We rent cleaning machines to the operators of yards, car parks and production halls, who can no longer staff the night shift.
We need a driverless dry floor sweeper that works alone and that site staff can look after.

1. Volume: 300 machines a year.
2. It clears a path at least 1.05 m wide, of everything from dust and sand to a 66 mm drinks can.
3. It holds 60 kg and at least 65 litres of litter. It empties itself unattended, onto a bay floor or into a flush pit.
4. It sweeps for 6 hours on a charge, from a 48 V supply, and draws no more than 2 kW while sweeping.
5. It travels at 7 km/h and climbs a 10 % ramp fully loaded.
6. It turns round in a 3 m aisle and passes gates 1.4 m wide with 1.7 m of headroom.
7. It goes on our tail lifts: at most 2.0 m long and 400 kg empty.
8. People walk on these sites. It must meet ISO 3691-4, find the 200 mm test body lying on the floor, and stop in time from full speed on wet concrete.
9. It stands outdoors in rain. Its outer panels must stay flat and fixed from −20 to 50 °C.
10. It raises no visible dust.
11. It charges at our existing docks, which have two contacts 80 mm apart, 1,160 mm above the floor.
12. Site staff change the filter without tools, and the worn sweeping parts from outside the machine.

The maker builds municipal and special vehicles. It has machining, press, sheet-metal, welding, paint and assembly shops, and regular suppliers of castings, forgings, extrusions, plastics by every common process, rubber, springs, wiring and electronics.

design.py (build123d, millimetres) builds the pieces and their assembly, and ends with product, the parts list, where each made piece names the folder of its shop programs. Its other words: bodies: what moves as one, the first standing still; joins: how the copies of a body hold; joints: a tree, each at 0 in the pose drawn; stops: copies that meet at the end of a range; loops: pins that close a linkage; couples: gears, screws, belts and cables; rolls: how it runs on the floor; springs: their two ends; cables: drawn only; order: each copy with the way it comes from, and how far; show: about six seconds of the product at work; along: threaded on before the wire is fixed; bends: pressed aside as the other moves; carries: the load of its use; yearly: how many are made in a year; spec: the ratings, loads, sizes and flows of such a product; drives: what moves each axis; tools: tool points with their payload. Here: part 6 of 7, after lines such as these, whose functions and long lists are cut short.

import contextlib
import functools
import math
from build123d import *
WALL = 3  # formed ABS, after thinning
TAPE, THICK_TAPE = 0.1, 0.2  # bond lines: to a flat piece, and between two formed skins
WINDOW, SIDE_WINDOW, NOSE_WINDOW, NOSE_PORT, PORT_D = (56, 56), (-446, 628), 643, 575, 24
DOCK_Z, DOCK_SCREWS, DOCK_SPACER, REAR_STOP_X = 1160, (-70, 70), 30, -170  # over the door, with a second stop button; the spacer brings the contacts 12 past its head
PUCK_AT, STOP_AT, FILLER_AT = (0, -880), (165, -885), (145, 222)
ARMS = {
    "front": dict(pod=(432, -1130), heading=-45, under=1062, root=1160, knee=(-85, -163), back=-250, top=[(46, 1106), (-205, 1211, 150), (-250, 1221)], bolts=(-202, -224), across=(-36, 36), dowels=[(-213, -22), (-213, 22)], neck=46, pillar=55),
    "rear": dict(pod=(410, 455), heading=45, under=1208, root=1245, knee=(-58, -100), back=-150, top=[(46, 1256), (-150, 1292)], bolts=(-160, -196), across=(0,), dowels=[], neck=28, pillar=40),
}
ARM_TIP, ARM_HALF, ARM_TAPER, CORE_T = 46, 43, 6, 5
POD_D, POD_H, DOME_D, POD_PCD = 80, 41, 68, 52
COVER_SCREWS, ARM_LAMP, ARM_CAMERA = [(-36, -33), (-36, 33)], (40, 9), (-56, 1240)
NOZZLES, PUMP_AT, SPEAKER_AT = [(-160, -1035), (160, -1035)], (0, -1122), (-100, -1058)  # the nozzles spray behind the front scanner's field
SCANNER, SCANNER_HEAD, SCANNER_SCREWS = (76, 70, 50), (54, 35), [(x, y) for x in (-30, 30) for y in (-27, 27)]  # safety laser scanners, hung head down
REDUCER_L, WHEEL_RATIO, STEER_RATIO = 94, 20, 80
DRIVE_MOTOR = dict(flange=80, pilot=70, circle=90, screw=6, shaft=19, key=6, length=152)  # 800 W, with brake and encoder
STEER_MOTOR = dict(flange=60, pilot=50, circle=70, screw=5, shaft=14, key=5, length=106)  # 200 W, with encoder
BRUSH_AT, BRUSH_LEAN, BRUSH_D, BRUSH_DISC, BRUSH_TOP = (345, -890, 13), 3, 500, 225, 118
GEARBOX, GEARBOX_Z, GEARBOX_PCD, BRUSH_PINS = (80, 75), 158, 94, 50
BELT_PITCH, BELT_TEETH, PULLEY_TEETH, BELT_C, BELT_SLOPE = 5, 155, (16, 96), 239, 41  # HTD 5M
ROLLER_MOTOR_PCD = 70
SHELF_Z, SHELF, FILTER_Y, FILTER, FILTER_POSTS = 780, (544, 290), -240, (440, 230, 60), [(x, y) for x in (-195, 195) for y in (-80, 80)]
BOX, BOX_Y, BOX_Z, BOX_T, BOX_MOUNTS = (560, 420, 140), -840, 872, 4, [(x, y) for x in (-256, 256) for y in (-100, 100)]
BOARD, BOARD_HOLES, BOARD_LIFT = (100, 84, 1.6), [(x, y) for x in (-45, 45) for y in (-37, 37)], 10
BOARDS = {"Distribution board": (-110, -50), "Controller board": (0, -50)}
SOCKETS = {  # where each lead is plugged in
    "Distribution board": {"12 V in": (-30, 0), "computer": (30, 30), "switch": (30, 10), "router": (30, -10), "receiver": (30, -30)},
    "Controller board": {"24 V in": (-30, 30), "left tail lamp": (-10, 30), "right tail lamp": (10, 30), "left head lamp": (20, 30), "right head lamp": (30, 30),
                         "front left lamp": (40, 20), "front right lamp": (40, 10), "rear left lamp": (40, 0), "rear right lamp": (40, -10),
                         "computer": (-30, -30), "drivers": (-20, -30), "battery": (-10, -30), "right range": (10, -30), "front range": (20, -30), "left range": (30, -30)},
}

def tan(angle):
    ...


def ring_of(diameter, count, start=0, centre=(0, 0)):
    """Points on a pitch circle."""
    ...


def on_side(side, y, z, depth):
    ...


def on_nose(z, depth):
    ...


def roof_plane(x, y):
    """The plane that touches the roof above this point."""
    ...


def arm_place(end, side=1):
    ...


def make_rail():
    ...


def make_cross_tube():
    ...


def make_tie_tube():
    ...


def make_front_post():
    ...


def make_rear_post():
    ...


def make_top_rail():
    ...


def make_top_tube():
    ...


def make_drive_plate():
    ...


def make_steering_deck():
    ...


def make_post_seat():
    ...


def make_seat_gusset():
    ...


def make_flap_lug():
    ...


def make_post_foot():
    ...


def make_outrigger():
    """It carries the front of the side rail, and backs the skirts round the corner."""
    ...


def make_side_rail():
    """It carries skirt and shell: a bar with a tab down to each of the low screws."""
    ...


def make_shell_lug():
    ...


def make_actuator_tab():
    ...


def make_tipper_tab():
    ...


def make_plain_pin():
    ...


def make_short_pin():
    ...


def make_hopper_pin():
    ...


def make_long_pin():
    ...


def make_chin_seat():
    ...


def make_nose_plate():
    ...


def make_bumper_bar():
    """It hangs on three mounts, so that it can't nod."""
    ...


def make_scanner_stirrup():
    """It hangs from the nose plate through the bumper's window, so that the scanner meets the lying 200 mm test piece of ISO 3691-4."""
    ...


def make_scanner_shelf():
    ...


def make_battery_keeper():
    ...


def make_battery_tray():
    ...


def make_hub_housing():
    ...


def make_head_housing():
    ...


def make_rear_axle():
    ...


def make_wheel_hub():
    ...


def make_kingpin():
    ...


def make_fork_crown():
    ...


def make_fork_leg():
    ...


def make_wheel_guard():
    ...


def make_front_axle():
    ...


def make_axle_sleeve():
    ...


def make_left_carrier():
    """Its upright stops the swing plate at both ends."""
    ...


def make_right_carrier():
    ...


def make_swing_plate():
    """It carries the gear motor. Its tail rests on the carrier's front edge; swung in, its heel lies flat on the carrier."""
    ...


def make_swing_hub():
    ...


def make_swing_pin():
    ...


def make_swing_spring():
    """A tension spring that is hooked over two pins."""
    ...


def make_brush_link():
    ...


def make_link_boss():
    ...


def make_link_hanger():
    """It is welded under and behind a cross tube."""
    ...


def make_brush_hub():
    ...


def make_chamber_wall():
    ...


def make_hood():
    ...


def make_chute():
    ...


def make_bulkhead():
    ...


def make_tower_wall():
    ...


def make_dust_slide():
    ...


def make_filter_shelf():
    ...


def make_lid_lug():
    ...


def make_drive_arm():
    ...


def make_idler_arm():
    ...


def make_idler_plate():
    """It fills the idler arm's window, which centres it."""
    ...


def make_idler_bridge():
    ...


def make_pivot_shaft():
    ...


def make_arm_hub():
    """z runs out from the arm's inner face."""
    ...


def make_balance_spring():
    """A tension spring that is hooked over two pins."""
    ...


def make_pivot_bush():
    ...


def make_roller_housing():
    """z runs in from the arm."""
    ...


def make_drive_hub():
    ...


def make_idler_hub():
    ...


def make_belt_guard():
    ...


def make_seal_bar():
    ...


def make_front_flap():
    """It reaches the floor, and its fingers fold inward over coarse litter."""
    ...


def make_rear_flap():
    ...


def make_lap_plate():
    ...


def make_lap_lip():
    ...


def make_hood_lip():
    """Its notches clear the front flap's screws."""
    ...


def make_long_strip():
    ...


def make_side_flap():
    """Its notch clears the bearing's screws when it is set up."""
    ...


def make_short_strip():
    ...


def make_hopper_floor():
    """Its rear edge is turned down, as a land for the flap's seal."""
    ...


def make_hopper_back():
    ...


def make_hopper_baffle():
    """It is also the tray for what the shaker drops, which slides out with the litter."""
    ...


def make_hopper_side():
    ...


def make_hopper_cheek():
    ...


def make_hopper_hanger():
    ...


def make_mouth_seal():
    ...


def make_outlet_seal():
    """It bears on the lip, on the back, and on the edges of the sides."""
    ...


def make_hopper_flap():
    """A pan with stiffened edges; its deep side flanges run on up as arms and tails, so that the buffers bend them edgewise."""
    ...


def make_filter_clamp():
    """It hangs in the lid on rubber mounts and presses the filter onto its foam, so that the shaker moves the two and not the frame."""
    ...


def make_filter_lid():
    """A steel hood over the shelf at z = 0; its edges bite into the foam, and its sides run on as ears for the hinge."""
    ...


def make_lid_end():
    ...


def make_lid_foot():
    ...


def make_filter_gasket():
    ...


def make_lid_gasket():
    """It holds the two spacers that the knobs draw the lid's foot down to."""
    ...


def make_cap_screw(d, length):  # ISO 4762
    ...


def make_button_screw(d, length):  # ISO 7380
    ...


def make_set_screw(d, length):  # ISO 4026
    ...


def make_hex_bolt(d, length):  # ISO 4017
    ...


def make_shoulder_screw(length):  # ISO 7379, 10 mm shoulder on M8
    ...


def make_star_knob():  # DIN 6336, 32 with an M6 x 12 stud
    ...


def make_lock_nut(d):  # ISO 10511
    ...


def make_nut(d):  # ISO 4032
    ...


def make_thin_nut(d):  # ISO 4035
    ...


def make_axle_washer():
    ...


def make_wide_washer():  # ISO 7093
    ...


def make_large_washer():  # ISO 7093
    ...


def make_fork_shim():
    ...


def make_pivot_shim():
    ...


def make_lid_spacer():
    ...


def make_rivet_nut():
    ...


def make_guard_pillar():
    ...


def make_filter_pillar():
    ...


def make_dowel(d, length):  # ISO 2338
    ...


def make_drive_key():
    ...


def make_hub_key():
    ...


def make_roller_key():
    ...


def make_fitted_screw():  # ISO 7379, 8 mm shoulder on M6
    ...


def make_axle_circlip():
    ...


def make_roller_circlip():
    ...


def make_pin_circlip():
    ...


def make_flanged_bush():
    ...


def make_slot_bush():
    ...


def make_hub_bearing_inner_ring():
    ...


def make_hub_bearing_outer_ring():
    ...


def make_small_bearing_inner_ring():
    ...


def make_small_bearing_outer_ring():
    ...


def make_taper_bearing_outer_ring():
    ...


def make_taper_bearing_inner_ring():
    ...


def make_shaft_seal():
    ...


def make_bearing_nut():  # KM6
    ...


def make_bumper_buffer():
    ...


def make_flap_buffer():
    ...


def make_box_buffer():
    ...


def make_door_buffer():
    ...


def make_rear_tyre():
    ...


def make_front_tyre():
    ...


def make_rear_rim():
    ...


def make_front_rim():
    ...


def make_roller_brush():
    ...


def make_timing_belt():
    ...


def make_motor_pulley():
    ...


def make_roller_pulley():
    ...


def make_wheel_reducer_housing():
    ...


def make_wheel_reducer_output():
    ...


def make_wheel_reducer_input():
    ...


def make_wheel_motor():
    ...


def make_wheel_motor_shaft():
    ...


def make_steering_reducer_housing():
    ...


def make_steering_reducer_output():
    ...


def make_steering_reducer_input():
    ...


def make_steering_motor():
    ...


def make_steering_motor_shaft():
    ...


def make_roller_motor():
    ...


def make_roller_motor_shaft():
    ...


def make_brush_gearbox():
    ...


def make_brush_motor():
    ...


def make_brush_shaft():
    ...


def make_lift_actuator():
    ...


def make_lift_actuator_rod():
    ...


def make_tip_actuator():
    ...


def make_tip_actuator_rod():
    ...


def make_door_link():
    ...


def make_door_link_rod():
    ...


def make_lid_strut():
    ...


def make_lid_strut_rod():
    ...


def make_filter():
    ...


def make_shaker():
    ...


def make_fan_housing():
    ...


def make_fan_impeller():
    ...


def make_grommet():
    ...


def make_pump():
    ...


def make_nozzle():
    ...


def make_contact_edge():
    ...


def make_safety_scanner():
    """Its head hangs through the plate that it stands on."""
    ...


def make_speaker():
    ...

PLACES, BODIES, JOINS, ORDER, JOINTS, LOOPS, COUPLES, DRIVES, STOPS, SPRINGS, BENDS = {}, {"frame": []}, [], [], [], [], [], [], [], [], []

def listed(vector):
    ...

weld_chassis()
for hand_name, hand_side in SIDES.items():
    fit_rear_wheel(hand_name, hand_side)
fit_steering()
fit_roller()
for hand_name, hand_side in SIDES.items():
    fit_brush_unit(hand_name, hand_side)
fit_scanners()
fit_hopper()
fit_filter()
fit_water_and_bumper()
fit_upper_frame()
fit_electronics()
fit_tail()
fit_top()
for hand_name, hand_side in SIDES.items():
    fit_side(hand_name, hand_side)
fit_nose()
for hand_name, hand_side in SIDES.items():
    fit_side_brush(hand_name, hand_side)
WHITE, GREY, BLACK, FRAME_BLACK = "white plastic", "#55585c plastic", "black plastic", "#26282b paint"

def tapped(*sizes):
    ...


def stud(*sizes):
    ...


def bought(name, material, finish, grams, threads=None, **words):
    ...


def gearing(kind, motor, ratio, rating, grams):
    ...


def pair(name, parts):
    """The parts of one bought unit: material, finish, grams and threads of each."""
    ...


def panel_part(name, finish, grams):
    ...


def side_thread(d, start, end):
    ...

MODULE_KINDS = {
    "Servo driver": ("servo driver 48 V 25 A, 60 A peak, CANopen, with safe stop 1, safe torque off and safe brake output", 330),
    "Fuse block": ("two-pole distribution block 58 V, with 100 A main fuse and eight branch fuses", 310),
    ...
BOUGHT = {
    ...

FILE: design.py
    **pair("solid rubber wheel 220 x 80, block tread, hub for two 6204", {"Front tyre": ("rubber", "black rubber", 1900), "Front rim": ("aluminium", "#3a3c3e paint", 1300)}),
    "Side brush": bought("side brush 500 mm, polypropylene bristles, two-pin drive", "PP", "#1e2220 plastic", 1300),
    "Roller brush": bought("sweeper roller 250 x 588, ten rows in a V, polypropylene", "PP", BLACK, 3800),
    "Timing belt": bought(f"timing belt round-tooth 5 mm, 15 wide, endless, {BELT_PITCH * BELT_TEETH} long, {BELT_TEETH} teeth", "rubber", "black rubber", 40, flexible=True),
    "Motor pulley": bought("timing pulley HTD 5M, 16 teeth, 15 mm belt, bore 12, keyway", "steel", "steel", 60, side_thread(4, 6, 11)),
    "Roller pulley": bought("timing pulley HTD 5M, 96 teeth, 15 mm belt, bore 20, keyway", "aluminium 6061", "aluminium", 630, side_thread(5, 10, 20)),
    **gearing("Wheel", DRIVE_MOTOR, WHEEL_RATIO, "servo motor 48 V 800 W 3000 rpm, 3500 at most, with 6 N m spring brake, hand release lever and 1024-line safety encoder", (3000, 580)),
    **gearing("Steering", STEER_MOTOR, STEER_RATIO, "servo motor 48 V 200 W 3000 rpm, with multi-turn absolute encoder", (900, 380)),
    **pair("brushless motor 48 V 800 W 3000 rpm, with Hall sensors", {"Roller motor": ("aluminium and steel", "black paint", 4200, tapped(6, 0, -12, ring_of(ROLLER_MOTOR_PCD, 4, 45))), "Roller motor shaft": ("steel", "steel", 350)}),
    **pair("flat brushless gear motor 48 V 90 W, 30:1, 94 rpm, with Hall sensors", {
        "Brush gearbox": ("aluminium and steel", "#e8e8ee paint", 1300, tapped(6, GEARBOX_Z, GEARBOX_Z + 14, ring_of(GEARBOX_PCD, 4, 45))),
        "Brush motor": ("aluminium and steel", "black paint", 1000), "Brush shaft": ("steel", "steel", 150, tapped(8, BRUSH_TOP + 1, BRUSH_TOP + 23))}),
    **pair("electric linear actuator 24 V 30 W, 1000 N, 10 mm/s, stroke 75, slotted rear eye, self-locking, with potentiometer", {"Lift actuator": ("aluminium and zinc", "aluminium", 790), "Lift actuator rod": ("stainless steel", "chrome", 210)}),
    **pair("electric linear actuator 24 V 120 W, 2000 N, 20 mm/s, stroke 250, self-locking, with Hall sensors", {"Tip actuator": ("aluminium and zinc", "aluminium", 1300), "Tip actuator rod": ("stainless steel", "chrome", 480)}),
    **pair("centrifugal fan with brushless motor 48 V 260 W, 2500 rpm, with outlet guard", {"Fan housing": ("aluminium", "aluminium", 2600), "Fan impeller": ("aluminium", "aluminium", 500)}),
    "Filter": bought("pleated polyester panel filter 440 x 230 x 60", "polyester", WHITE, 1400),
    "Shaker": bought("vibration motor 24 V 30 W", "aluminium and steel", "aluminium", 800),
    "Battery": bought("lithium iron phosphate battery 48 V 150 Ah, 7.7 kWh, with protection, thermistors and CAN", "steel case", "#2f3338 paint", 57000),
    "Pump": bought("diaphragm pump 24 V 20 W, 2 l/min, 3 bar, with pressure switch and twin outlet", "PP and steel", BLACK, 650),
    "Nozzle": bought("flat spray nozzle M10, 80 degrees, 0.2 l/min, with 0.7 bar anti-drip valve and barb for 6 mm hose", "brass", "brass", 12, stud(10, 0, 10)),
    "Strainer": bought("spin-weld tank outlet with strainer, barb for 6 mm hose", "HDPE", BLACK, 12),
    **pair("filler neck 32 with vented cap", {"Filler neck": ("HDPE", BLACK, 60), "Filler cap": ("HDPE", "#8d9094 plastic", 18)}),
    "Contact edge": bought("safety contact edge 16 x 20, 8k2, for a 6 mm bar", "rubber EPDM", "#4a4d4f rubber", 420),
    **pair("hemispherical lidar 12 V 8 W", {"Pod": ("aluminium", "aluminium", 380, tapped(4, 0, -10, ring_of(POD_PCD, 3))), "Pod dome": ("PC", BLACK, 60)}),
    "Ring lidar": bought("360 degree lidar with camera ring 12 V 18 W, hollow centre", "aluminium", "aluminium", 2300),
    "Top lidar": bought("16-line lidar 12 V 10 W", "aluminium and PC", "#27497a plastic", 600, tapped(4, 0, 10, ring_of(50, 3, 30))),
    "Antenna": bought("satellite and 4G antenna 135 mm, M16 stud", "ASA", WHITE, 300, stud(16, 0, -14, [(0, 0)], 1.5)),
    **pair("emergency stop button 22 mm, 30 mm head, twist release, 2 NC, one-piece", {"Stop button": ("PA6", WHITE, 42, stud(22, 0, -13, [(0, 0)], 1)), "Stop button head": ("PA6", "#d8301c plastic", 9)}),
    "Stereo camera": bought("stereo camera with microphone array 12 V 5 W", "aluminium and glass", "#3a3c40 plastic", 220),
    "Safety scanner": bought("safety laser scanner 24 V 4 W, type 3, 3 m field, with switched field sets", "aluminium and PC", "#8a8d92 plastic", 350, tapped(4, 0, 10, SCANNER_SCREWS)),
    "Tail lamp": bought("red LED tail, stop and turn lamp 24 V 3 W, self-adhesive", "PC", "#d8301c plastic", 35),
    "Box fan": bought("filter fan 92 mm with finger guard, 24 V 5 W, 60 m3/h, IP54", "PA6", BLACK, 150),
    "Outlet filter": bought("self-adhesive outlet grille 92 mm with filter mat, IP54", "PA6", BLACK, 25),
    "Range sensor": bought("ultrasonic range sensor 24 V 0.5 W", "ABS", BLACK, 90),
    "Nose camera": bought("wide-angle camera 12 V 2 W", "aluminium and glass", "#303236 plastic", 40),
    "Arm camera": bought("side camera 12 V 2 W, 22 mm barrel", "aluminium and glass", BLACK, 20),
    "Arm lamp": bought("LED marker lamp 24 V 1 W", "PC", "#b9bcc2 plastic", 8),
    "Head lamp": bought("LED work lamp 24 V 4 W", "aluminium and PC", "#8a8d92 plastic", 45),
    "Speaker": bought("weatherproof loudspeaker 66 mm, 8 ohm, 5 W", "steel and PP", BLACK, 140),
    "Dock contacts": bought("charging contact block 60 V 40 A", "PA6 and brass", BLACK, 320, tapped(6, 0, 12, [(x, 0) for x in DOCK_SCREWS])),
    "Main switch": panel_part("key selector switch 22 mm, 60 V 6 A", BLACK, 50),
    "Tip switch": panel_part("selector switch 22 mm, up - off - down, spring return, 24 V", BLACK, 40),
    "Reset button": panel_part("push button 22 mm, 1 NO, 24 V", "blue plastic", 30),
    "Battery gauge": panel_part("battery gauge 22 mm, 48 V", BLACK, 25),
    "Charge socket": panel_part("charge socket 22 mm, 60 V 30 A", BLACK, 40),
    **pair("magnetic push latch 15 N, 22 mm panel mount, with strike", {"Push latch": ("PA6", BLACK, 35, stud(22, 0, -14, [(0, 0)], 1)), "Latch strike": ("steel", "zinc steel", 4)}),
    "Door switch": bought("coded reed safety switch 24 V, 10 mm range", "PBT", "yellow plastic", 45),
    "Door magnet": bought("coded magnet for a reed safety switch", "PBT", "yellow plastic", 15),
    "Entry plate": bought("split cable entry frame for leads with plugs, 24 grommets, with strain relief", "PA6", BLACK, 70),
    **{name: bought(kind, "aluminium", "#3a3f46 paint", grams) for name, (kind, grams) in MODULE_KINDS.items()},
}


def copies(name, piece):
    return [location * piece for location in PLACES[name]]


# ---------------------------------------------------------------- cables and hoses
PLUS, POWER, DATA = "red rubber", "#e06a10 rubber", "#8a8d90 rubber"


def bend_radius(d):
    return 10 * math.ceil(0.33 * d)


def lead(d, *corners, body="frame", tied=0, finish="black rubber"):
    """Straight runs between corners. A lead that starts on a moving body is tied to it through so many bends, and then hangs free as far as the end of the next."""
    points = [Vector(corner) for corner in corners]
    ways = [(b - a).normalized() for a, b in zip(points, points[1:])]
    through = [(body, points[0], ways[0])]
    for k, (corner, before, after) in enumerate(zip(points[1:], ways, ways[1:])):
        free, on = k == tied and body != "frame", body if k < tied else "frame"
        reach = (corner - through[-1][1]).length if free else bend_radius(d) * tan(before.get_angle(after) / 2)
        through += [(on, corner - before * reach, before), (on, corner + after * reach, after)]
    through.append(("frame", points[-1], ways[-1]))
    through = [p for p, last in zip(through, [None] + through) if not last or (p[1] - last[1]).length > 1]
    return {"d": d, "finish": finish, "through": [[on, listed(point), listed(way)] for on, point, way in through]}


def hose(d, *corners):
    return lead(d, *corners, finish="#3a6fb0 rubber")


def arm_way(end, side, unit):
    """From a pod, a lamp or a camera, over the arm's knee and in under the roof."""
    under, root, knee = ARMS[end]["under"], ARMS[end]["root"], ARMS[end]["knee"]
    s, z = ARM_CAMERA
    start, across = {
        "pod": ([(0, 0, under + 3), (0, 0, under + 32)], 10),
        "lamp": ([(ARM_TIP - 9, -10, under + 29), (0, -10, under + 29)], -10),
        "camera": ([(s - 1, 10 - ARM_HALF - (ARM_TIP - s) * tan(ARM_TAPER), z), (s - 3, -22, z)], -22),
    }[unit]
    over = [(knee[0] + 12, across, under + 32)] * (end == "front") + [(knee[1], across, root + 15), (ARMS[end]["bolts"][1] - 30, across, root + 15)]
    return [(arm_place(end, side) * Pos(u, side * v, w)).position for u, v, w in start + over]


def behind(location, depth, run):
    """From the back of a unit that looks along its z."""
    return [(location * Pos(0, 0, -z)).position for z in (depth, depth + run)]


def socket(board, name):
    (x, y), (u, v) = BOARDS[board + " board"], SOCKETS[board + " board"][name]
    return x + u, BOX_Y + y + v, BOX_Z + BOX_T + BOARD_LIFT + BOARD[2]


# Rails
#   48 V, 100 A: battery > main fuse. Its branch fuses feed the two converters directly, and all 48 V drivers through two contactors in series.
#     The first closes without load; the precharge relay then fills the drivers through its resistor, across the second, which closes last.
#   24 V, 25 A: 24 V converter > 4 mm2 > branch fuses: 20 A to the actuator driver through the actuators' contactor (4 mm2), 5 A to the controller board (0.75 mm2),
#     3 A to the safety relay and its scanners (0.5 mm2), 1 A to the box fan (0.25 mm2). All four leads stay inside the box.
#   12 V, 20 A: 12 V converter > distribution board > computer, Ethernet switch, router and satellite receiver.
#   Sweeping takes 1150 W on average and 2000 W at most: 6 h use 6.9 of the battery's 7.7 kWh.
# Drivers and inputs
#   Wheel motors (21 A, 42 A peak), their brakes and encoders, steering motor (5 A) and encoder, roller motor (21 A): a servo driver each.
#   Brush motors (2.5 A): brush driver. Fan (6 A): fan driver. Three lift actuators (1.3 A), two tippers (5 A), pump (on for 1 s in every 6) and shaker: actuator driver.
#   Eight lamps and three range sensors: controller board; each tail lamp has its own output, and is dimmed, lit or blinked. Six lidars: Ethernet switch, which also powers them.
#   Four cameras, microphones and loudspeaker: computer. One CAN bus joins computer, controller board, battery, safety relay and all drivers.
#   The main switch wakes the battery; socket and dock contacts charge it through its own protection, and are dead until it sees a charger.
# Stop circuit
#   Both stop buttons, the contact edge and both scanners open the safety relay. The stop is of category 1: the wheel drivers brake at the tyres' grip, without locking;
#     at standstill, or after 1.6 s at the latest, the drives' contactors drop, the servo drivers lose their torque and the brakes close. The actuators' contactor drops at once.
#   The relay reads speed and steering angle, and sets the front field by them: 0.4 m at 0.3 m/s, 0.9 m at 1 m/s, 1.3 m at 1.4 m/s, 2.5 m at 2.25 m/s.
#     That is 0.2 s, then 1.6 m/s2 (the rear wheels alone, on a wet floor with friction 0.4), a tenth more, the bumper's lead of 0.12 m and 0.1 m for the scanner.
#   It holds turns to 1.5 m/s2 sideways, half of what would tip the machine, ramps to 0.5 m/s with the spray off, and reversing to 0.3 m/s with the rear field clear.
#   The tippers start only at standstill with the whole rear field clear, or while the tip switch is held; the relay sends its direction, and every stop, over CAN.
#   While the door switch is open the rear scanner has its emptying field: it leaves out 55 degrees each side of astern, where flap and litter come down,
#     and watches from there to 95 degrees, beside both edges of the door. The relay then allows only 0.3 m/s forward, to draw away from the heap.
#     The hopper is lowered 1.5 m further on, with the whole field on again once the flap has risen out of it.
#   A lever on each wheel motor frees its brake, so that a dead machine can be pushed.
# Plugs, cable ties and the hoses' ear clips are left off
CABLES = [
    # supply
    lead(9, (150, -600, 828), (150, -600, 860), (150, -660, 860), (30, -660, 860), (30, -590, 860), (30, -590, 950), (30, -660, 950), (30, -660, 910), finish=PLUS),  # battery plus to the main fuse, 25 mm2
    lead(9, (-150, -600, 828), (-150, -600, 860), (-150, -660, 860), (-30, -660, 860), (-30, -590, 860), (-30, -590, 950), (-30, -660, 950), (-30, -660, 910)),  # battery minus, 25 mm2
    lead(9, (-20, -720, 910), (-20, -720, 970), (-20, -800, 970), (-20, -800, 938), finish=PLUS),  # main fuse to the drives' first contactor
    lead(9, (0, -830, 938), (0, -830, 970), (0, -770, 970), (0, -770, 938), finish=PLUS),  # first contactor to the second
    lead(9, (0, -750, 938), (0, -750, 970), (0, -690, 970), (0, -690, 910), finish=PLUS),  # second contactor to the branch fuses
    lead(3, (-20, -810, 938), (-20, -810, 950), (-90, -810, 950), (-90, -770, 950), (-90, -770, 906), finish=PLUS),  # first contactor to the precharge relay
    lead(3, (-90, -750, 906), (-90, -750, 950), (-20, -750, 950), (-20, -750, 938), finish=PLUS),  # precharge relay to the far side of the second
    lead(8, (-10, -660, 910), (-10, -660, 950), (-190, -660, 950), (-190, -660, 918)),  # 48 V to the right wheel driver
    lead(8, (0, -720, 910), (0, -720, 970), (-80, -720, 970), (-80, -720, 918)),  # 48 V to the roller driver
    lead(6, (20, -660, 910), (20, -660, 950), (80, -660, 950), (80, -660, 918)),  # 48 V to the steering driver
    lead(8, (30, -720, 910), (30, -720, 950), (190, -720, 950), (190, -720, 918)),  # 48 V to the left wheel driver
    lead(7, (-30, -690, 910), (-30, -690, 940), (-30, -760, 940), (-190, -760, 940), (-190, -760, 910)),  # 48 V to the 24 V converter
    lead(6, (-10, -710, 910), (-10, -710, 950), (-190, -710, 950), (-190, -860, 950), (-190, -860, 908)),  # 48 V to the 12 V converter
    lead(6, (30, -710, 910), (30, -710, 950), (190, -710, 950), (190, -760, 950), (190, -760, 908)),  # 48 V to the brush driver
    lead(6, (30, -700, 910), (30, -700, 950), (200, -700, 950), (200, -860, 950), (200, -860, 906)),  # 48 V to the fan driver
    lead(8, (-225, -795, 910), (-225, -795, 985), (-159, -795, 985), (-159, -795, 916)),  # 24 V converter to the branch fuses, 2 x 4 mm2
    lead(5, (-163, -806, 916), (-163, -806, 992), (-120, -806, 992), (-120, -806, 938), finish=PLUS),  # 24 V to the actuators' contactor, 4 mm2
    lead(5, (-90, -830, 938), (-90, -830, 960), (-90, -920, 960), (80, -920, 960), (80, -920, 904), finish=PLUS),  # contactor to the actuator driver, 4 mm2
    lead(5, (100, -920, 904), (100, -920, 980), (-220, -920, 980), (-220, -820, 980), (-220, -820, 910)),  # 24 V return, 4 mm2
    lead(4, (-159, -770, 916), (-159, -770, 980), (-125, -760, 980), (100, -760, 980), (100, -760, 932)),  # 24 V to the safety relay
    lead(5, (-159, -813, 900), (-159, -850, 900), (-159, -850, 950), (-30, -850, 950), (-30, -860, 915), socket("Controller", "24 V in")),  # 24 V to the controller board
    lead(3, (-159, -745, 916), (-159, -745, 934), (-159, -690, 934), (-284, -690, 934)),  # 24 V to the box fan
    lead(9, (-200, -920, 908), (-200, -920, 940), (-200, -830, 940), (-140, -830, 940), (-140, -890, 940), socket("Distribution", "12 V in")),  # 12 V to the distribution board, 2 x 2.5 mm2
    lead(5, socket("Distribution", "computer"), (-80, -860, 920), (-120, -860, 920), (-120, -920, 920), (-120, -920, 960), (-120, -960, 960), (-120, -960, 932)),  # 12 V to the computer
    lead(5, socket("Distribution", "switch"), (-80, -880, 930), (-10, -880, 930), (-10, -960, 930), (-10, -960, 908)),  # 12 V to the switch
    lead(3, socket("Distribution", "router"), (-80, -900, 940), (120, -900, 940), (120, -960, 940), (120, -960, 902)),  # 12 V to the router
    lead(3, socket("Distribution", "receiver"), (-80, -920, 920), (-80, -940, 920), (200, -940, 920), (200, -970, 920), (200, -970, 902)),  # 12 V to the receiver
    lead(7, (10, 432, 1160), (10, 30, 1160), (10, 30, 920), (280, 30, 920), (280, -600, 920), (60, -600, 920), (60, -600, 818), finish=PLUS),  # dock plus to the battery, 10 mm2
    lead(7, (-10, 432, 1160), (-10, -130, 1160), (-10, -130, 1030), (290, -130, 1030), (290, -390, 1030), (290, -390, 960), (290, -600, 960), (40, -600, 960), (40, -600, 818)),  # dock minus, 10 mm2
    lead(6, (262, -65, 865), (235, -65, 865), (235, -65, 910), (290, -65, 910), (290, -640, 910), (290, -640, 850), (20, -640, 850), (20, -600, 850), (20, -600, 818), finish=PLUS),  # charge socket plus to the battery, 6 mm2
    lead(6, (262, -65, 855), (235, -65, 855), (235, -65, 815), (280, -65, 815), (280, -150, 815), (280, -200, 840), (280, -560, 840), (0, -560, 840), (0, -600, 840), (0, -600, 818)),  # charge socket minus, 6 mm2
    lead(5, (262, -180, 970), (240, -180, 970), (240, -180, 930), (280, -180, 930), (280, -560, 930), (-20, -560, 930), (-20, -600, 930), (-20, -600, 818)),  # main switch to the battery
    lead(4, (262, -60, 970), (240, -60, 970), (240, -50, 885), (280, -50, 885), (280, -150, 885), (280, -200, 860), (280, -560, 860), (-40, -560, 860), (-40, -600, 860), (-40, -600, 818)),  # battery gauge
    # drives
    lead(9, (100, -52, 120), (100, -195, 120), (310, -195, 120), (310, -195, 430), (310, -320, 430), (250, -320, 430), (250, -320, 730), (250, -590, 730), (250, -590, 950), (250, -660, 950), (250, -660, 918), finish=POWER),  # left wheel motor, 3 x 2.5 mm2
    lead(5, (90, -52, 130), (90, -120, 130), (250, -120, 130), (250, -120, 440), (290, -120, 440), (290, -550, 440), (190, -550, 440), (190, -550, 950), (190, -660, 950), (190, -660, 918)),  # left wheel brake
    lead(6, (90, -52, 120), (90, -230, 120), (90, -230, 210), (250, -230, 210), (250, -230, 730), (290, -230, 730), (290, -610, 730), (230, -610, 730), (230, -610, 950), (230, -660, 950), (230, -660, 918), finish=DATA),  # left wheel encoder

    lead(9, (-100, -52, 120), (-100, -195, 120), (-310, -195, 120), (-310, -195, 430), (-310, -320, 430), (-250, -320, 430), (-250, -320, 720), (-250, -550, 720), (-250, -550, 950), (-250, -660, 950), (-250, -660, 918), finish=POWER),  # right wheel motor, 3 x 2.5 mm2
    lead(5, (-90, -52, 130), (-90, -120, 130), (-250, -120, 130), (-250, -120, 440), (-290, -120, 440), (-290, -550, 440), (-190, -550, 440), (-190, -550, 950), (-190, -720, 950), (-190, -720, 918)),  # right wheel brake
    lead(6, (-90, -52, 120), (-90, -230, 120), (-90, -230, 210), (-250, -230, 210), (-250, -230, 720), (-290, -230, 720), (-290, -420, 720), (-290, -420, 950), (-290, -550, 950), (-230, -550, 950), (-230, -660, 950), (-230, -660, 918), finish=DATA),  # right wheel encoder
    lead(6, (42, -860, 540), (110, -860, 540), (110, -860, 840), (110, -610, 840), (110, -610, 950), (110, -660, 950), (110, -660, 918), finish=POWER),  # steering motor
    lead(6, (42, -880, 540), (130, -880, 540), (130, -880, 840), (130, -610, 840), (130, -610, 950), (130, -660, 950), (130, -660, 918), finish=DATA),  # steering encoder
    lead(9, (-134, -630, 290), (-70, -630, 290), (-70, -530, 290), (-70, -530, 390), (-70, -470, 390), (-130, -470, 390), (-130, -550, 390), (-130, -550, 950), (-130, -660, 950), (-130, -660, 918), body="roller lift", finish=POWER),  # roller motor, 3 x 2.5 mm2
    lead(4, (-134, -630, 270), (-50, -630, 270), (-50, -520, 270), (-50, -520, 430), (-50, -560, 430), (-90, -560, 430), (-90, -560, 950), (-90, -660, 950), (-90, -660, 918), body="roller lift", finish=DATA),  # roller motor's Hall sensors
    lead(6, (365, -904.8, 295.6), (365, -908, 365), (365, -910, 470), (170, -910, 470), (170, -1070, 470), (210, -1070, 470), (210, -1070, 950), (210, -820, 950), (210, -820, 908), body="left swing", finish=POWER),  # left brush motor and Hall sensors
    lead(6, (-365, -904.8, 295.6), (-365, -908, 365), (-365, -910, 470), (-180, -910, 470), (-180, -910, 840), (190, -910, 840), (190, -1070, 840), (190, -1070, 950), (190, -820, 950), (190, -820, 908), body="right swing", finish=POWER),  # right brush motor and Hall sensors
    lead(6, (-330, -501.7, 499.7), (-330, -500, 580), (-210, -500, 580), (-210, -560, 580), (-210, -560, 970), (-210, -860, 970), (80, -860, 970), (80, -860, 904), body="roller actuator"),  # roller actuator
    lead(6, (199, -851.8, 501), (199, -850, 565), (90, -850, 565), (90, -850, 860), (90, -1070, 860), (90, -1070, 950), (90, -920, 950), (90, -920, 904), body="left actuator"),  # left brush actuator
    lead(6, (280.5, -157.4, 526.5), (280, -210, 530), (280, -210, 830), (280, -610, 830), (280, -610, 970), (130, -610, 970), (130, -860, 970), (130, -860, 904), body="left tipper"),  # left tipper
    lead(6, (-199, -851.8, 501), (-199, -850, 565), (-110, -850, 565), (-110, -850, 860), (110, -850, 860), (110, -1070, 860), (110, -1070, 950), (110, -920, 950), (110, -920, 904), body="right actuator"),  # right brush actuator
    lead(6, (-280.5, -157.4, 526.5), (-280, -210, 530), (-280, -210, 740), (-280, -440, 740), (-280, -440, 880), (-280, -610, 880), (90, -610, 880), (90, -610, 970), (90, -860, 970), (90, -860, 904), body="right tipper"),  # right tipper
    lead(6, (70, -303, 1015), (70, -400, 1015), (70, -510, 970), (70, -860, 970), (220, -860, 970), (220, -860, 906), body="filter lid", finish=POWER),  # fan
    lead(5, (163, FILTER_Y, 878), (195, FILTER_Y, 878), (195, FILTER_Y, 970), (195, -380, 970), (110, -510, 970), (110, -860, 970), (110, -860, 904), body="filter lid", tied=2),  # shaker
    lead(5, (75, -1100, 460), (130, -1100, 460), (130, -1100, 950), (130, -920, 950), (130, -920, 904)),  # pump
    # stop circuit
    lead(5, *behind(Location(roof_plane(*STOP_AT)), 47, 10), (160, -880, 1150), (160, -880, 1090), (50, -880, 1090), (50, -1070, 1090), (50, -1070, 950), (50, -810, 950), (50, -810, 990), (100, -810, 990), (100, -810, 932)),  # stop button
    lead(4, (REAR_STOP_X, 355, DOCK_Z), (REAR_STOP_X, 200, DOCK_Z), (-330, 200, DOCK_Z), (-330, 200, 1100), (-330, -510, 1100), (-355, -540, 1100), (-355, -570, 1100), (-355, -570, 1000), (-70, -570, 1000), (-70, -600, 970), (-70, -765, 970), (-70, -795, 988), (96, -795, 988), (96, -795, 932)),  # rear stop button
    lead(4, (130, -1240, 220), (130, -1010, 220), (130, -1010, 280), (130, -1070, 280), (170, -1070, 280), (170, -1070, 950), (170, -820, 950), (170, -820, 990), (120, -820, 990), (120, -820, 932)),  # contact edge
    lead(5, (30, -1103, 225), (30, -995, 225), (30, -995, 295), (30, -1070, 295), (150, -1070, 295), (150, -1070, 950), (150, -800, 950), (150, -800, 990), (100, -800, 990), (100, -800, 932)),  # front scanner
    lead(5, (38, 130, 150), (260, 130, 150), (260, 130, 360), (260, -210, 360), (320, -210, 360), (320, -450, 360), (320, -450, 430), (170, -450, 430), (170, -550, 430), (170, -550, 950), (170, -680, 950), (170, -680, 990), (170, -760, 990), (120, -760, 990), (120, -760, 932)),  # rear scanner
    lead(4, (-280, 358, 340), (-280, 230, 340), (-320, 230, 340), (-320, 230, 380), (-320, -450, 380), (-320, -450, 430), (-170, -450, 430), (-170, -560, 430), (-170, -560, 970), (-170, -770, 970), (-170, -770, 1010), (100, -770, 1010), (100, -770, 932)),  # door switch
    lead(4, (262, -120, 970), (240, -120, 970), (240, -120, 930), (290, -120, 930), (290, -570, 930), (150, -570, 930), (150, -610, 930), (150, -610, 970), (150, -780, 970), (150, -780, 1010), (100, -780, 1010), (100, -780, 932)),  # reset button
    lead(4, (262, -15, 860), (240, -15, 860), (240, -15, 900), (280, -15, 900), (280, -580, 900), (50, -580, 900), (50, -580, 970), (50, -790, 970), (50, -790, 1010), (100, -790, 1010), (100, -790, 932)),  # tip switch
    lead(4, (120, -810, 932), (120, -810, 1000), (-90, -810, 1000), (-90, -810, 938)),  # coil and mirror contact of the actuators' contactor
    lead(4, (120, -790, 932), (120, -790, 1000), (120, -830, 1000), (20, -830, 1000), (20, -830, 938)),  # coil and mirror contact of the drives' first contactor
    lead(4, (110, -790, 932), (110, -790, 960), (110, -750, 960), (20, -750, 960), (20, -750, 938)),  # coil and mirror contact of the drives' second contactor
    lead(3, (120, -800, 932), (120, -800, 960), (140, -800, 960), (140, -750, 960), (140, -750, 980), (-100, -750, 980), (-100, -750, 906)),  # coil of the precharge relay
    lead(4, (110, -760, 932), (110, -760, 960), (110, -720, 960), (210, -720, 960), (210, -720, 918)),  # torque off, brake and speed: left wheel driver
    lead(4, (120, -780, 932), (120, -780, 990), (120, -720, 990), (-200, -720, 990), (-200, -720, 918)),  # torque off, brake and speed: right wheel driver
    lead(4, (120, -770, 932), (120, -770, 980), (160, -770, 980), (160, -660, 980), (120, -660, 980), (120, -660, 918)),  # torque off and angle: steering driver
    lead(3, (110, -820, 932), (110, -820, 950), (110, -840, 950), (60, -840, 950), (60, -840, 990), (-100, -840, 990), (-100, -720, 990), (-100, -720, 918)),  # torque off: roller driver
    # CAN and Ethernet
    lead(3, (-110, -960, 932), (-110, -960, 960), (-110, -940, 960), (-110, -940, 900), (-30, -940, 900), (-30, -920, 900), socket("Controller", "computer"), finish=DATA),  # computer to the controller board
    lead(5, (-60, -600, 818), (-60, -600, 970), (-110, -600, 970), (-110, -850, 970), (-10, -850, 970), (-10, -850, 920), (-10, -920, 920), socket("Controller", "battery"), finish=DATA),  # battery to the controller board
    lead(3, socket("Controller", "drivers"), (-20, -920, 910), (-20, -850, 910), (110, -850, 910), (110, -850, 960), (110, -810, 960), (110, -810, 932), finish=DATA),  # on to the safety relay
    lead(3, (100, -820, 932), (100, -820, 960), (100, -860, 960), (100, -860, 904), finish=DATA),  # on to the actuator driver
    lead(3, (140, -920, 904), (140, -920, 940), (200, -920, 940), (200, -920, 906), finish=DATA),  # on to the fan driver
    lead(3, (230, -860, 906), (230, -860, 920), (230, -820, 920), (230, -820, 908), finish=DATA),  # on to the brush driver
    lead(3, (220, -760, 908), (220, -760, 950), (220, -720, 950), (220, -720, 918), finish=DATA),  # on to the left wheel driver
    lead(3, (200, -660, 918), (200, -660, 960), (140, -660, 960), (140, -660, 918), finish=DATA),  # on to the steering driver
    lead(3, (90, -660, 918), (90, -660, 960), (-90, -660, 960), (-90, -720, 960), (-90, -720, 918), finish=DATA),  # on to the roller driver
    lead(3, (-140, -720, 918), (-140, -720, 960), (-200, -720, 960), (-200, -660, 960), (-200, -660, 918), finish=DATA),  # on to the right wheel driver
    lead(5, (-90, -1020, 932), (-90, -1020, 960), (-30, -1020, 960), (-30, -1020, 908), finish=DATA),  # computer to the switch
    lead(5, (80, -1010, 902), (80, -1010, 930), (30, -1010, 930), (30, -1010, 908), finish=DATA),  # router to the switch
    lead(3, (200, -990, 902), (200, -990, 960), (-100, -990, 960), (-100, -1020, 960), (-100, -1020, 932), finish=DATA),  # satellite receiver to the computer
    # sensors and lamps
    lead(6, *arm_way("front", 1, "pod"), (240, -920, 1180), (30, -920, 1180), (30, -1070, 1180), (30, -1070, 970), (30, -1020, 970), (30, -1020, 908), finish=DATA),  # front left pod
    lead(3, *arm_way("front", 1, "lamp"), (230, -940, 1180), (210, -940, 1180), (210, -940, 1090), (210, -1070, 1090), (210, -1070, 970), (210, -870, 970), (40, -870, 970), socket("Controller", "front left lamp")),  # front left lamp
    lead(6, *arm_way("rear", 1, "pod"), (220, 280, 1260), (180, 280, 1260), (180, 0, 1260), (280, 0, 1260), (280, 0, 950), (280, -590, 950), (210, -590, 950), (210, -680, 950), (30, -680, 950), (30, -960, 950), (30, -960, 908), finish=DATA),  # rear left pod
    lead(3, *arm_way("rear", 1, "lamp"), (240, 270, 1260), (190, 270, 1260), (190, 180, 1260), (190, 180, 1230), (300, 180, 1230), (300, 180, 1090), (300, -620, 1090), (350, -620, 1090), (350, -620, 970), (230, -620, 970), (230, -890, 970), (230, -890, 940), (40, -890, 940), socket("Controller", "rear left lamp")),  # rear left lamp
    lead(4, *arm_way("rear", 1, "camera"), (240, 260, 1260), (200, 260, 1260), (200, 140, 1260), (300, 140, 1260), (300, 140, 1100), (300, -980, 1100), (300, -980, 950), (300, -1070, 950), (250, -1070, 950), (250, -1020, 950), (250, -1020, 990), (-190, -1020, 990), (-190, -1020, 932)),  # left camera
    lead(6, *arm_way("front", -1, "pod"), (-240, -920, 1180), (-70, -920, 1180), (-70, -1070, 1180), (-70, -1070, 950), (30, -1070, 950), (30, -1020, 950), (-10, -1020, 950), (-10, -1020, 908), finish=DATA),  # front right pod
    lead(3, *arm_way("front", -1, "lamp"), (-230, -940, 1180), (-200, -940, 1180), (-200, -980, 1180), (-200, -980, 1050), (130, -980, 1050), (130, -1070, 1050), (130, -1070, 970), (130, -900, 970), (130, -900, 930), (130, -880, 930), (40, -880, 930), socket("Controller", "front right lamp")),  # front right lamp
    lead(6, *arm_way("rear", -1, "pod"), (-220, 280, 1260), (-180, 280, 1260), (-180, 180, 1260), (-310, 180, 1260), (-310, 180, 1100), (-310, -610, 1100), (-360, -610, 1100), (-360, -610, 970), (-250, -610, 970), (-250, -960, 970), (-30, -960, 970), (-30, -960, 908), finish=DATA),  # rear right pod
    lead(3, *arm_way("rear", -1, "lamp"), (-240, 270, 1260), (-220, 270, 1260), (-220, 270, 1280), (-220, 30, 1280), (-220, 30, 1110), (-298, 30, 1110), (-298, -620, 1110), (-298, -620, 925), (-298, -590, 925), (-270, -590, 925), (-270, -610, 925), (-50, -610, 925), (-50, -610, 950), (-50, -650, 950), (-50, -650, 904), (-55, -720, 904), (-55, -900, 904), (40, -900, 904), socket("Controller", "rear right lamp")),  # rear right lamp
    lead(4, *arm_way("rear", -1, "camera"), (-240, 260, 1260), (-200, 260, 1260), (-200, 220, 1260), (-320, 220, 1260), (-320, 180, 1260), (-320, 180, 1100), (-320, -600, 1100), (-360, -600, 1100), (-360, -600, 910), (-170, -600, 910), (-170, -600, 950), (-170, -660, 950), (-175, -660, 905), (-175, -920, 905), (-175, -920, 960), (-175, -960, 960), (-175, -960, 932)),  # right camera
    lead(6, (-10, -250, 1477), (-10, -250, 1250), (-290, -250, 1250), (-290, -250, 1090), (-290, -380, 1090), (-280, -440, 1090), (-280, -480, 1090), (-280, -480, 970), (-280, -600, 970), (-230, -600, 970), (-230, -920, 970), (-20, -920, 970), (-20, -960, 970), (-20, -960, 908), finish=DATA),  # top lidar
    lead(5, (20, -250, 1400), (0, -250, 1400), (0, -250, 1250), (290, -250, 1250), (290, -250, 1090), (290, -920, 1090), (90, -920, 1090), (90, -1070, 1090), (90, -1070, 970), (90, -1010, 970), (20, -1010, 970), (20, -1010, 908), finish=DATA),  # ring lidar
    lead(3, *behind(Location(roof_plane(*PUCK_AT)) * Pos(5, 0), 14, 8), (10, -880, 1190), (10, -880, 1090), (10, -1080, 1090), (10, -1080, 970), (150, -1080, 970), (150, -1010, 970), (150, -1010, 990), (200, -1010, 990), (200, -1010, 902)),  # satellite antenna
    lead(3, *behind(Location(roof_plane(*PUCK_AT)) * Pos(-5, 0), 14, 8), (-10, -880, 1190), (-10, -880, 1090), (-10, -1080, 1090), (-10, -1080, 1010), (-10, -1060, 1010), (170, -1060, 1010), (170, -1060, 970), (170, -1000, 970), (140, -1000, 970), (140, -1000, 902)),  # 4G antenna
    lead(5, (0, -1101, 1100), (0, -1030, 1100), (70, -1030, 1100), (70, -1070, 1100), (70, -1070, 970), (70, -1020, 970), (-90, -1020, 970), (-90, -960, 970), (-90, -960, 932)),  # stereo camera
    lead(4, *behind(on_nose(NOSE_PORT, WALL + TAPE), 16, 10), (0, -1120, 570), (0, -1070, 570), (70, -1070, 570), (70, -1070, 950), (70, -1000, 950), (70, -1000, 1000), (-100, -1000, 1000), (-100, -1000, 960), (-100, -960, 960), (-100, -960, 932)),  # nose camera
    lead(3, (-100, -1060, 294), (-100, -1060, 890), (0, -1060, 890), (0, -1060, 990), (50, -1060, 990), (50, -1060, 970), (50, -1040, 970), (50, -1040, 990), (-200, -1040, 990), (-200, -1020, 990), (-200, -1020, 932)),  # loudspeaker
    lead(4, *behind(on_nose(NOSE_WINDOW, WALL + TAPE), 26, 10), (0, -1100, 640), (0, -1070, 640), (60, -1070, 640), (60, -1070, 970), (110, -1070, 970), (110, -960, 970), (20, -960, 970), (20, -960, 910), (20, -920, 910), socket("Controller", "front range")),  # front range sensor
    lead(4, *behind(on_side(1, *SIDE_WINDOW, WALL + TAPE), 26, 6), (330, -450, 630), (30, -450, 630), (30, -550, 630), (30, -550, 970), (30, -850, 970), (70, -850, 970), (70, -850, 910), (70, -920, 910), (30, -920, 910), socket("Controller", "left range")),  # left range sensor
    lead(4, (240, -1147.7, 300), (240, -1070, 300), (240, -1070, 970), (190, -1070, 970), (190, -900, 970), (20, -900, 970), (20, -860, 970), socket("Controller", "left head lamp")),  # left head lamp
    lead(3, (329, 360, 1000), (330, 300, 1000), (330, 300, 920), (290, 300, 920), (290, -620, 920), (50, -620, 920), (50, -620, 950), (50, -650, 950), (50, -650, 920), (50, -900, 920), (10, -900, 920), (10, -860, 920), (-10, -860, 920), socket("Controller", "left tail lamp")),  # left tail lamp
    lead(4, *behind(on_side(-1, *SIDE_WINDOW, WALL + TAPE), 26, 6), (-330, -450, 630), (-150, -450, 630), (-150, -560, 630), (-150, -560, 970), (-150, -810, 970), (-150, -810, 920), (-150, -920, 920), (10, -920, 920), socket("Controller", "right range")),  # right range sensor
    lead(4, (-240, -1147.7, 300), (-240, -1120, 300), (-240, -1120, 370), (230, -1120, 370), (230, -1070, 370), (230, -1070, 950), (230, -940, 950), (230, -940, 910), (30, -940, 910), (30, -860, 910), socket("Controller", "right head lamp")),  # right head lamp
    lead(3, (-329, 360, 1000), (-330, 300, 1000), (-330, 300, 1110), (-352, 300, 1110), (-352, -590, 1110), (-352, -590, 940), (-50, -590, 940), (-50, -590, 970), (-50, -700, 970), (-50, -700, 920), (-50, -880, 920), (-50, -880, 900), (10, -880, 900), (10, -860, 900), socket("Controller", "right tail lamp")),  # right tail lamp
    # water
    hose(9, (-250, 20, 960), (-250, -10, 960), (-250, -10, 1030), (-292, -70, 1030), (-292, -980, 1030), (-292, -980, 845), (-70, -980, 845), (-70, -1080, 845), (-70, -1080, 504)),  # tank to the pump
    hose(9, (-80, -1110, 504), (-80, -1110, 540), (-160, -1110, 540), (*NOZZLES[0], 540), (*NOZZLES[0], 277)),  # pump to the right nozzle
    hose(9, (-60, -1110, 504), (-60, -1110, 540), (100, -1110, 540), (100, -1035, 540), (*NOZZLES[1], 540), (*NOZZLES[1], 277)),  # pump to the left nozzle
]


if __name__ == "__main__":
    assembly = Compound(children=[
        *copies("Rail", make_rail()),  # Rail
        *copies("Cross tube", make_cross_tube()),  # Cross tube
        *copies("Steering deck", make_steering_deck()),  # Steering deck
        *copies("Nose plate", make_nose_plate()),  # Nose plate
        *copies("Chin seat", make_chin_seat()),  # Chin seat
        *copies("Battery tray", make_battery_tray()),  # Battery tray
        *copies("Battery keeper", make_battery_keeper()),  # Battery keeper
        *copies("Drive plate", make_drive_plate()),  # Drive plate
        *copies("Chamber wall", make_chamber_wall()),  # Chamber wall
        *copies("Link hanger", make_link_hanger()),  # Link hanger
        *copies("Hopper hanger", make_hopper_hanger()),  # Hopper hanger
        *copies("Actuator tab", make_actuator_tab()),  # Actuator tab
        *copies("Long pin", make_long_pin()),  # Long pin
        *copies("Short pin", make_short_pin()),  # Short pin
        *copies("Tipper tab", make_tipper_tab()),  # Tipper tab
        *copies("Plain pin", make_plain_pin()),  # Plain pin
        *copies("Post seat", make_post_seat()),  # Post seat
        *copies("Seat gusset", make_seat_gusset()),  # Seat gusset
        *copies("Outrigger", make_outrigger()),  # Outrigger
        *copies("Side rail", make_side_rail()),  # Side rail
        *copies("Shell lug", make_shell_lug()),  # Shell lug
        *copies("Tie tube", make_tie_tube()),  # Tie tube
        *copies("Scanner shelf", make_scanner_shelf()),  # Scanner shelf
        *copies("Hood", make_hood()),  # Hood
        *copies("Bulkhead", make_bulkhead()),  # Bulkhead
        *copies("Tower wall", make_tower_wall()),  # Tower wall
        *copies("Chute", make_chute()),  # Chute
        *copies("Dust slide", make_dust_slide()),  # Dust slide
        *copies("Filter shelf", make_filter_shelf()),  # Filter shelf
        *copies("Lid lug", make_lid_lug()),  # Lid lug
        *copies("Dowel 6x20", make_dowel(6, 20)),  # Dowel 6x20
        *copies("Door buffer", make_door_buffer()),  # Door buffer
        *copies("Dowel 8x20", make_dowel(8, 20)),  # Dowel 8x20
        *copies("Wheel reducer housing", make_wheel_reducer_housing()),  # Wheel reducer housing
        *copies("Wheel reducer output", make_wheel_reducer_output()),  # Wheel reducer output
        *copies("Wheel reducer input", make_wheel_reducer_input()),  # Wheel reducer input
        *copies("Wheel motor", make_wheel_motor()),  # Wheel motor
        *copies("Wheel motor shaft", make_wheel_motor_shaft()),  # Wheel motor shaft
        *copies("Cap screw M6x20", make_cap_screw(6, 20)),  # Cap screw M6x20
        *copies("Hub housing", make_hub_housing()),  # Hub housing
        *copies("Hub bearing inner ring", make_hub_bearing_inner_ring()),  # Hub bearing inner ring
        *copies("Hub bearing outer ring", make_hub_bearing_outer_ring()),  # Hub bearing outer ring
        *copies("Rear axle", make_rear_axle()),  # Rear axle
        *copies("Axle circlip", make_axle_circlip()),  # Axle circlip
        *copies("Shaft seal", make_shaft_seal()),  # Shaft seal
        *copies("Drive key", make_drive_key()),  # Drive key
        *copies("Cap screw M10x35", make_cap_screw(10, 35)),  # Cap screw M10x35
        *copies("Hub key", make_hub_key()),  # Hub key
        *copies("Wheel hub", make_wheel_hub()),  # Wheel hub
        *copies("Axle washer", make_axle_washer()),  # Axle washer
        *copies("Hexagon bolt M10x20", make_hex_bolt(10, 20)),  # Hexagon bolt M10x20
        *copies("Rear rim", make_rear_rim()),  # Rear rim
        *copies("Rear tyre", make_rear_tyre()),  # Rear tyre
        *copies("Hexagon bolt M10x16", make_hex_bolt(10, 16)),  # Hexagon bolt M10x16
        *copies("Steering reducer housing", make_steering_reducer_housing()),  # Steering reducer housing
        *copies("Steering reducer output", make_steering_reducer_output()),  # Steering reducer output
        *copies("Steering reducer input", make_steering_reducer_input()),  # Steering reducer input
        *copies("Steering motor", make_steering_motor()),  # Steering motor
        *copies("Steering motor shaft", make_steering_motor_shaft()),  # Steering motor shaft
        *copies("Cap screw M5x20", make_cap_screw(5, 20)),  # Cap screw M5x20
        *copies("Fork crown", make_fork_crown()),  # Fork crown
        *copies("Kingpin", make_kingpin()),  # Kingpin
        *copies("Fork leg", make_fork_leg()),  # Fork leg
        *copies("Wheel guard", make_wheel_guard()),  # Wheel guard
        *copies("Taper bearing inner ring", make_taper_bearing_inner_ring()),  # Taper bearing inner ring
        *copies("Taper bearing outer ring", make_taper_bearing_outer_ring()),  # Taper bearing outer ring
        *copies("Head housing", make_head_housing()),  # Head housing
        *copies("Bearing nut", make_bearing_nut()),  # Bearing nut
        *copies("Front rim", make_front_rim()),  # Front rim
        *copies("Front tyre", make_front_tyre()),  # Front tyre
        *copies("Front axle", make_front_axle()),  # Front axle
        *copies("Small bearing inner ring", make_small_bearing_inner_ring()),  # Small bearing inner ring
        *copies("Small bearing outer ring", make_small_bearing_outer_ring()),  # Small bearing outer ring
        *copies("Axle sleeve", make_axle_sleeve()),  # Axle sleeve
        *copies("Fork shim", make_fork_shim()),  # Fork shim
        *copies("Hexagon bolt M10x30", make_hex_bolt(10, 30)),  # Hexagon bolt M10x30
        *copies("Pivot bush", make_pivot_bush()),  # Pivot bush
        *copies("Hood lip", make_hood_lip()),  # Hood lip
        *copies("Long strip", make_long_strip()),  # Long strip
        *copies("Button screw M5x16", make_button_screw(5, 16)),  # Button screw M5x16
        *copies("Lock nut M5", make_lock_nut(5)),  # Lock nut M5
        *copies("Idler arm", make_idler_arm()),  # Idler arm
        *copies("Arm hub", make_arm_hub()),  # Arm hub
        *copies("Seal bar", make_seal_bar()),  # Seal bar
        *copies("Drive arm", make_drive_arm()),  # Drive arm
        *copies("Front flap", make_front_flap()),  # Front flap
        *copies("Button screw M5x10", make_button_screw(5, 10)),  # Button screw M5x10
        *copies("Lap plate", make_lap_plate()),  # Lap plate
        *copies("Lap lip", make_lap_lip()),  # Lap lip
        *copies("Rear flap", make_rear_flap()),  # Rear flap
        *copies("Button screw M5x12", make_button_screw(5, 12)),  # Button screw M5x12
        *copies("Roller housing", make_roller_housing()),  # Roller housing
        *copies("Drive hub", make_drive_hub()),  # Drive hub
        *copies("Roller circlip", make_roller_circlip()),  # Roller circlip
        *copies("Side flap", make_side_flap()),  # Side flap
        *copies("Short strip", make_short_strip()),  # Short strip
        *copies("Roller brush", make_roller_brush()),  # Roller brush
        *copies("Idler plate", make_idler_plate()),  # Idler plate
        *copies("Idler bridge", make_idler_bridge()),  # Idler bridge
        *copies("Idler hub", make_idler_hub()),  # Idler hub
        *copies("Star knob", make_star_knob()),  # Star knob
        *copies("Pivot shaft", make_pivot_shaft()),  # Pivot shaft
        *copies("Fitted screw", make_fitted_screw()),  # Fitted screw
        *copies("Lock nut M6", make_lock_nut(6)),  # Lock nut M6
        *copies("Roller motor", make_roller_motor()),  # Roller motor
        *copies("Roller motor shaft", make_roller_motor_shaft()),  # Roller motor shaft
        *copies("Cap screw M6x16", make_cap_screw(6, 16)),  # Cap screw M6x16
        *copies("Roller key", make_roller_key()),  # Roller key
        *copies("Roller pulley", make_roller_pulley()),  # Roller pulley
        *copies("Motor pulley", make_motor_pulley()),  # Motor pulley
        *copies("Set screw M5x10", make_set_screw(5, 10)),  # Set screw M5x10
        *copies("Set screw M4x5", make_set_screw(4, 5)),  # Set screw M4x5
        *copies("Timing belt", make_timing_belt()),  # Timing belt
        *copies("Guard pillar", make_guard_pillar()),  # Guard pillar
        *copies("Belt guard", make_belt_guard()),  # Belt guard
        *copies("Wide washer", make_wide_washer()),  # Wide washer
        *copies("Button screw M6x12", make_button_screw(6, 12)),  # Button screw M6x12
        *copies("Lift actuator", make_lift_actuator()),  # Lift actuator
        *copies("Lift actuator rod", make_lift_actuator_rod()),  # Lift actuator rod
        *copies("Slot bush", make_slot_bush()),  # Slot bush
        *copies("Pin circlip", make_pin_circlip()),  # Pin circlip
        *copies("Balance spring", make_balance_spring()),  # Balance spring
        *copies("Left carrier", make_left_carrier()),  # Left carrier
        *copies("Swing pin", make_swing_pin()),  # Swing pin
        *copies("Swing plate", make_swing_plate()),  # Swing plate
        *copies("Swing hub", make_swing_hub()),  # Swing hub
        *copies("Swing spring", make_swing_spring()),  # Swing spring
        *copies("Brush motor", make_brush_motor()),  # Brush motor
        *copies("Brush shaft", make_brush_shaft()),  # Brush shaft
        *copies("Brush gearbox", make_brush_gearbox()),  # Brush gearbox
        *copies("Brush hub", make_brush_hub()),  # Brush hub
        *copies("Set screw M5x6", make_set_screw(5, 6)),  # Set screw M5x6
        *copies("Brush link", make_brush_link()),  # Brush link
        *copies("Link boss", make_link_boss()),  # Link boss
        *copies("Flanged bush", make_flanged_bush()),  # Flanged bush
        *copies("Shoulder screw 10x30", make_shoulder_screw(30)),  # Shoulder screw 10x30
        *copies("Thin nut M8", make_thin_nut(8)),  # Thin nut M8
        *copies("Nut M8", make_nut(8)),  # Nut M8
        *copies("Right carrier", make_right_carrier()),  # Right carrier
        *copies("Scanner stirrup", make_scanner_stirrup()),  # Scanner stirrup
        *copies("Safety scanner", make_safety_scanner()),  # Safety scanner
        *copies("Cap screw M4x10", make_cap_screw(4, 10)),  # Cap screw M4x10
        *copies("Cap screw M5x10", make_cap_screw(5, 10)),  # Cap screw M5x10
        *copies("Mouth seal", make_mouth_seal()),  # Mouth seal
        *copies("Hopper floor", make_hopper_floor()),  # Hopper floor
        *copies("Hopper back", make_hopper_back()),  # Hopper back
        *copies("Hopper baffle", make_hopper_baffle()),  # Hopper baffle
        *copies("Hopper side", make_hopper_side()),  # Hopper side
        *copies("Rivet nut", make_rivet_nut()),  # Rivet nut
        *copies("Hopper cheek", make_hopper_cheek()),  # Hopper cheek
        *copies("Hopper pin", make_hopper_pin()),  # Hopper pin
        *copies("Button screw M6x25", make_button_screw(6, 25)),  # Button screw M6x25
        *copies("Hopper flap", make_hopper_flap()),  # Hopper flap
        *copies("Outlet seal", make_outlet_seal()),  # Outlet seal
        *copies("Shoulder screw 10x10", make_shoulder_screw(10)),  # Shoulder screw 10x10
        *copies("Pivot shim", make_pivot_shim()),  # Pivot shim
        *copies("Shoulder screw 10x20", make_shoulder_screw(20)),  # Shoulder screw 10x20
        *copies("Tip actuator", make_tip_actuator()),  # Tip actuator
        *copies("Tip actuator rod", make_tip_actuator_rod()),  # Tip actuator rod
        *copies("Door link", make_door_link()),  # Door link
        *copies("Door link rod", make_door_link_rod()),  # Door link rod
        *copies("Filter gasket", make_filter_gasket()),  # Filter gasket
        *copies("Lid gasket", make_lid_gasket()),  # Lid gasket
        *copies("Lid spacer", make_lid_spacer()),  # Lid spacer
        *copies("Filter", make_filter()),  # Filter
        *copies("Filter clamp", make_filter_clamp()),  # Filter clamp
        *copies("Shaker", make_shaker()),  # Shaker
        *copies("Filter pillar", make_filter_pillar()),  # Filter pillar
        *copies("Box buffer", make_box_buffer()),  # Box buffer
        *copies("Filter lid", make_filter_lid()),  # Filter lid
        *copies("Lid end", make_lid_end()),  # Lid end
        *copies("Lid foot", make_lid_foot()),  # Lid foot
        *copies("Grommet", make_grommet()),  # Grommet
        *copies("Fan housing", make_fan_housing()),  # Fan housing
        *copies("Fan impeller", make_fan_impeller()),  # Fan impeller
        *copies("Cap screw M5x16", make_cap_screw(5, 16)),  # Cap screw M5x16
        *copies("Button screw M6x10", make_button_screw(6, 10)),  # Button screw M6x10
        *copies("Lid strut", make_lid_strut()),  # Lid strut
        *copies("Lid strut rod", make_lid_strut_rod()),  # Lid strut rod
        *copies("Pump", make_pump()),  # Pump
        *copies("Cap screw M4x8", make_cap_screw(4, 8)),  # Cap screw M4x8
        *copies("Speaker", make_speaker()),  # Speaker
        *copies("Cap screw M4x6", make_cap_screw(4, 6)),  # Cap screw M4x6
        *copies("Nozzle", make_nozzle()),  # Nozzle
        *copies("Thin nut M10", make_thin_nut(10)),  # Thin nut M10
        *copies("Bumper buffer", make_bumper_buffer()),  # Bumper buffer
        *copies("Lock nut M8", make_lock_nut(8)),  # Lock nut M8
        *copies("Bumper bar", make_bumper_bar()),  # Bumper bar
        *copies("Contact edge", make_contact_edge()),  # Contact edge
        *copies("Large washer", make_large_washer()),  # Large washer
        *copies("Hexagon bolt M8x16", make_hex_bolt(8, 16)),  # Hexagon bolt M8x16
        *copies("Top rail", make_top_rail()),  # Top rail
        *copies("Top tube", make_top_tube()),  # Top tube
        *copies("Front post", make_front_post()),  # Front post
        *copies("Post foot", make_post_foot()),  # Post foot
        *copies("Rear post", make_rear_post()),  # Rear post
        *copies("Flap lug", make_flap_lug()),  # Flap lug
        *copies("Flap buffer", make_flap_buffer()),  # Flap buffer
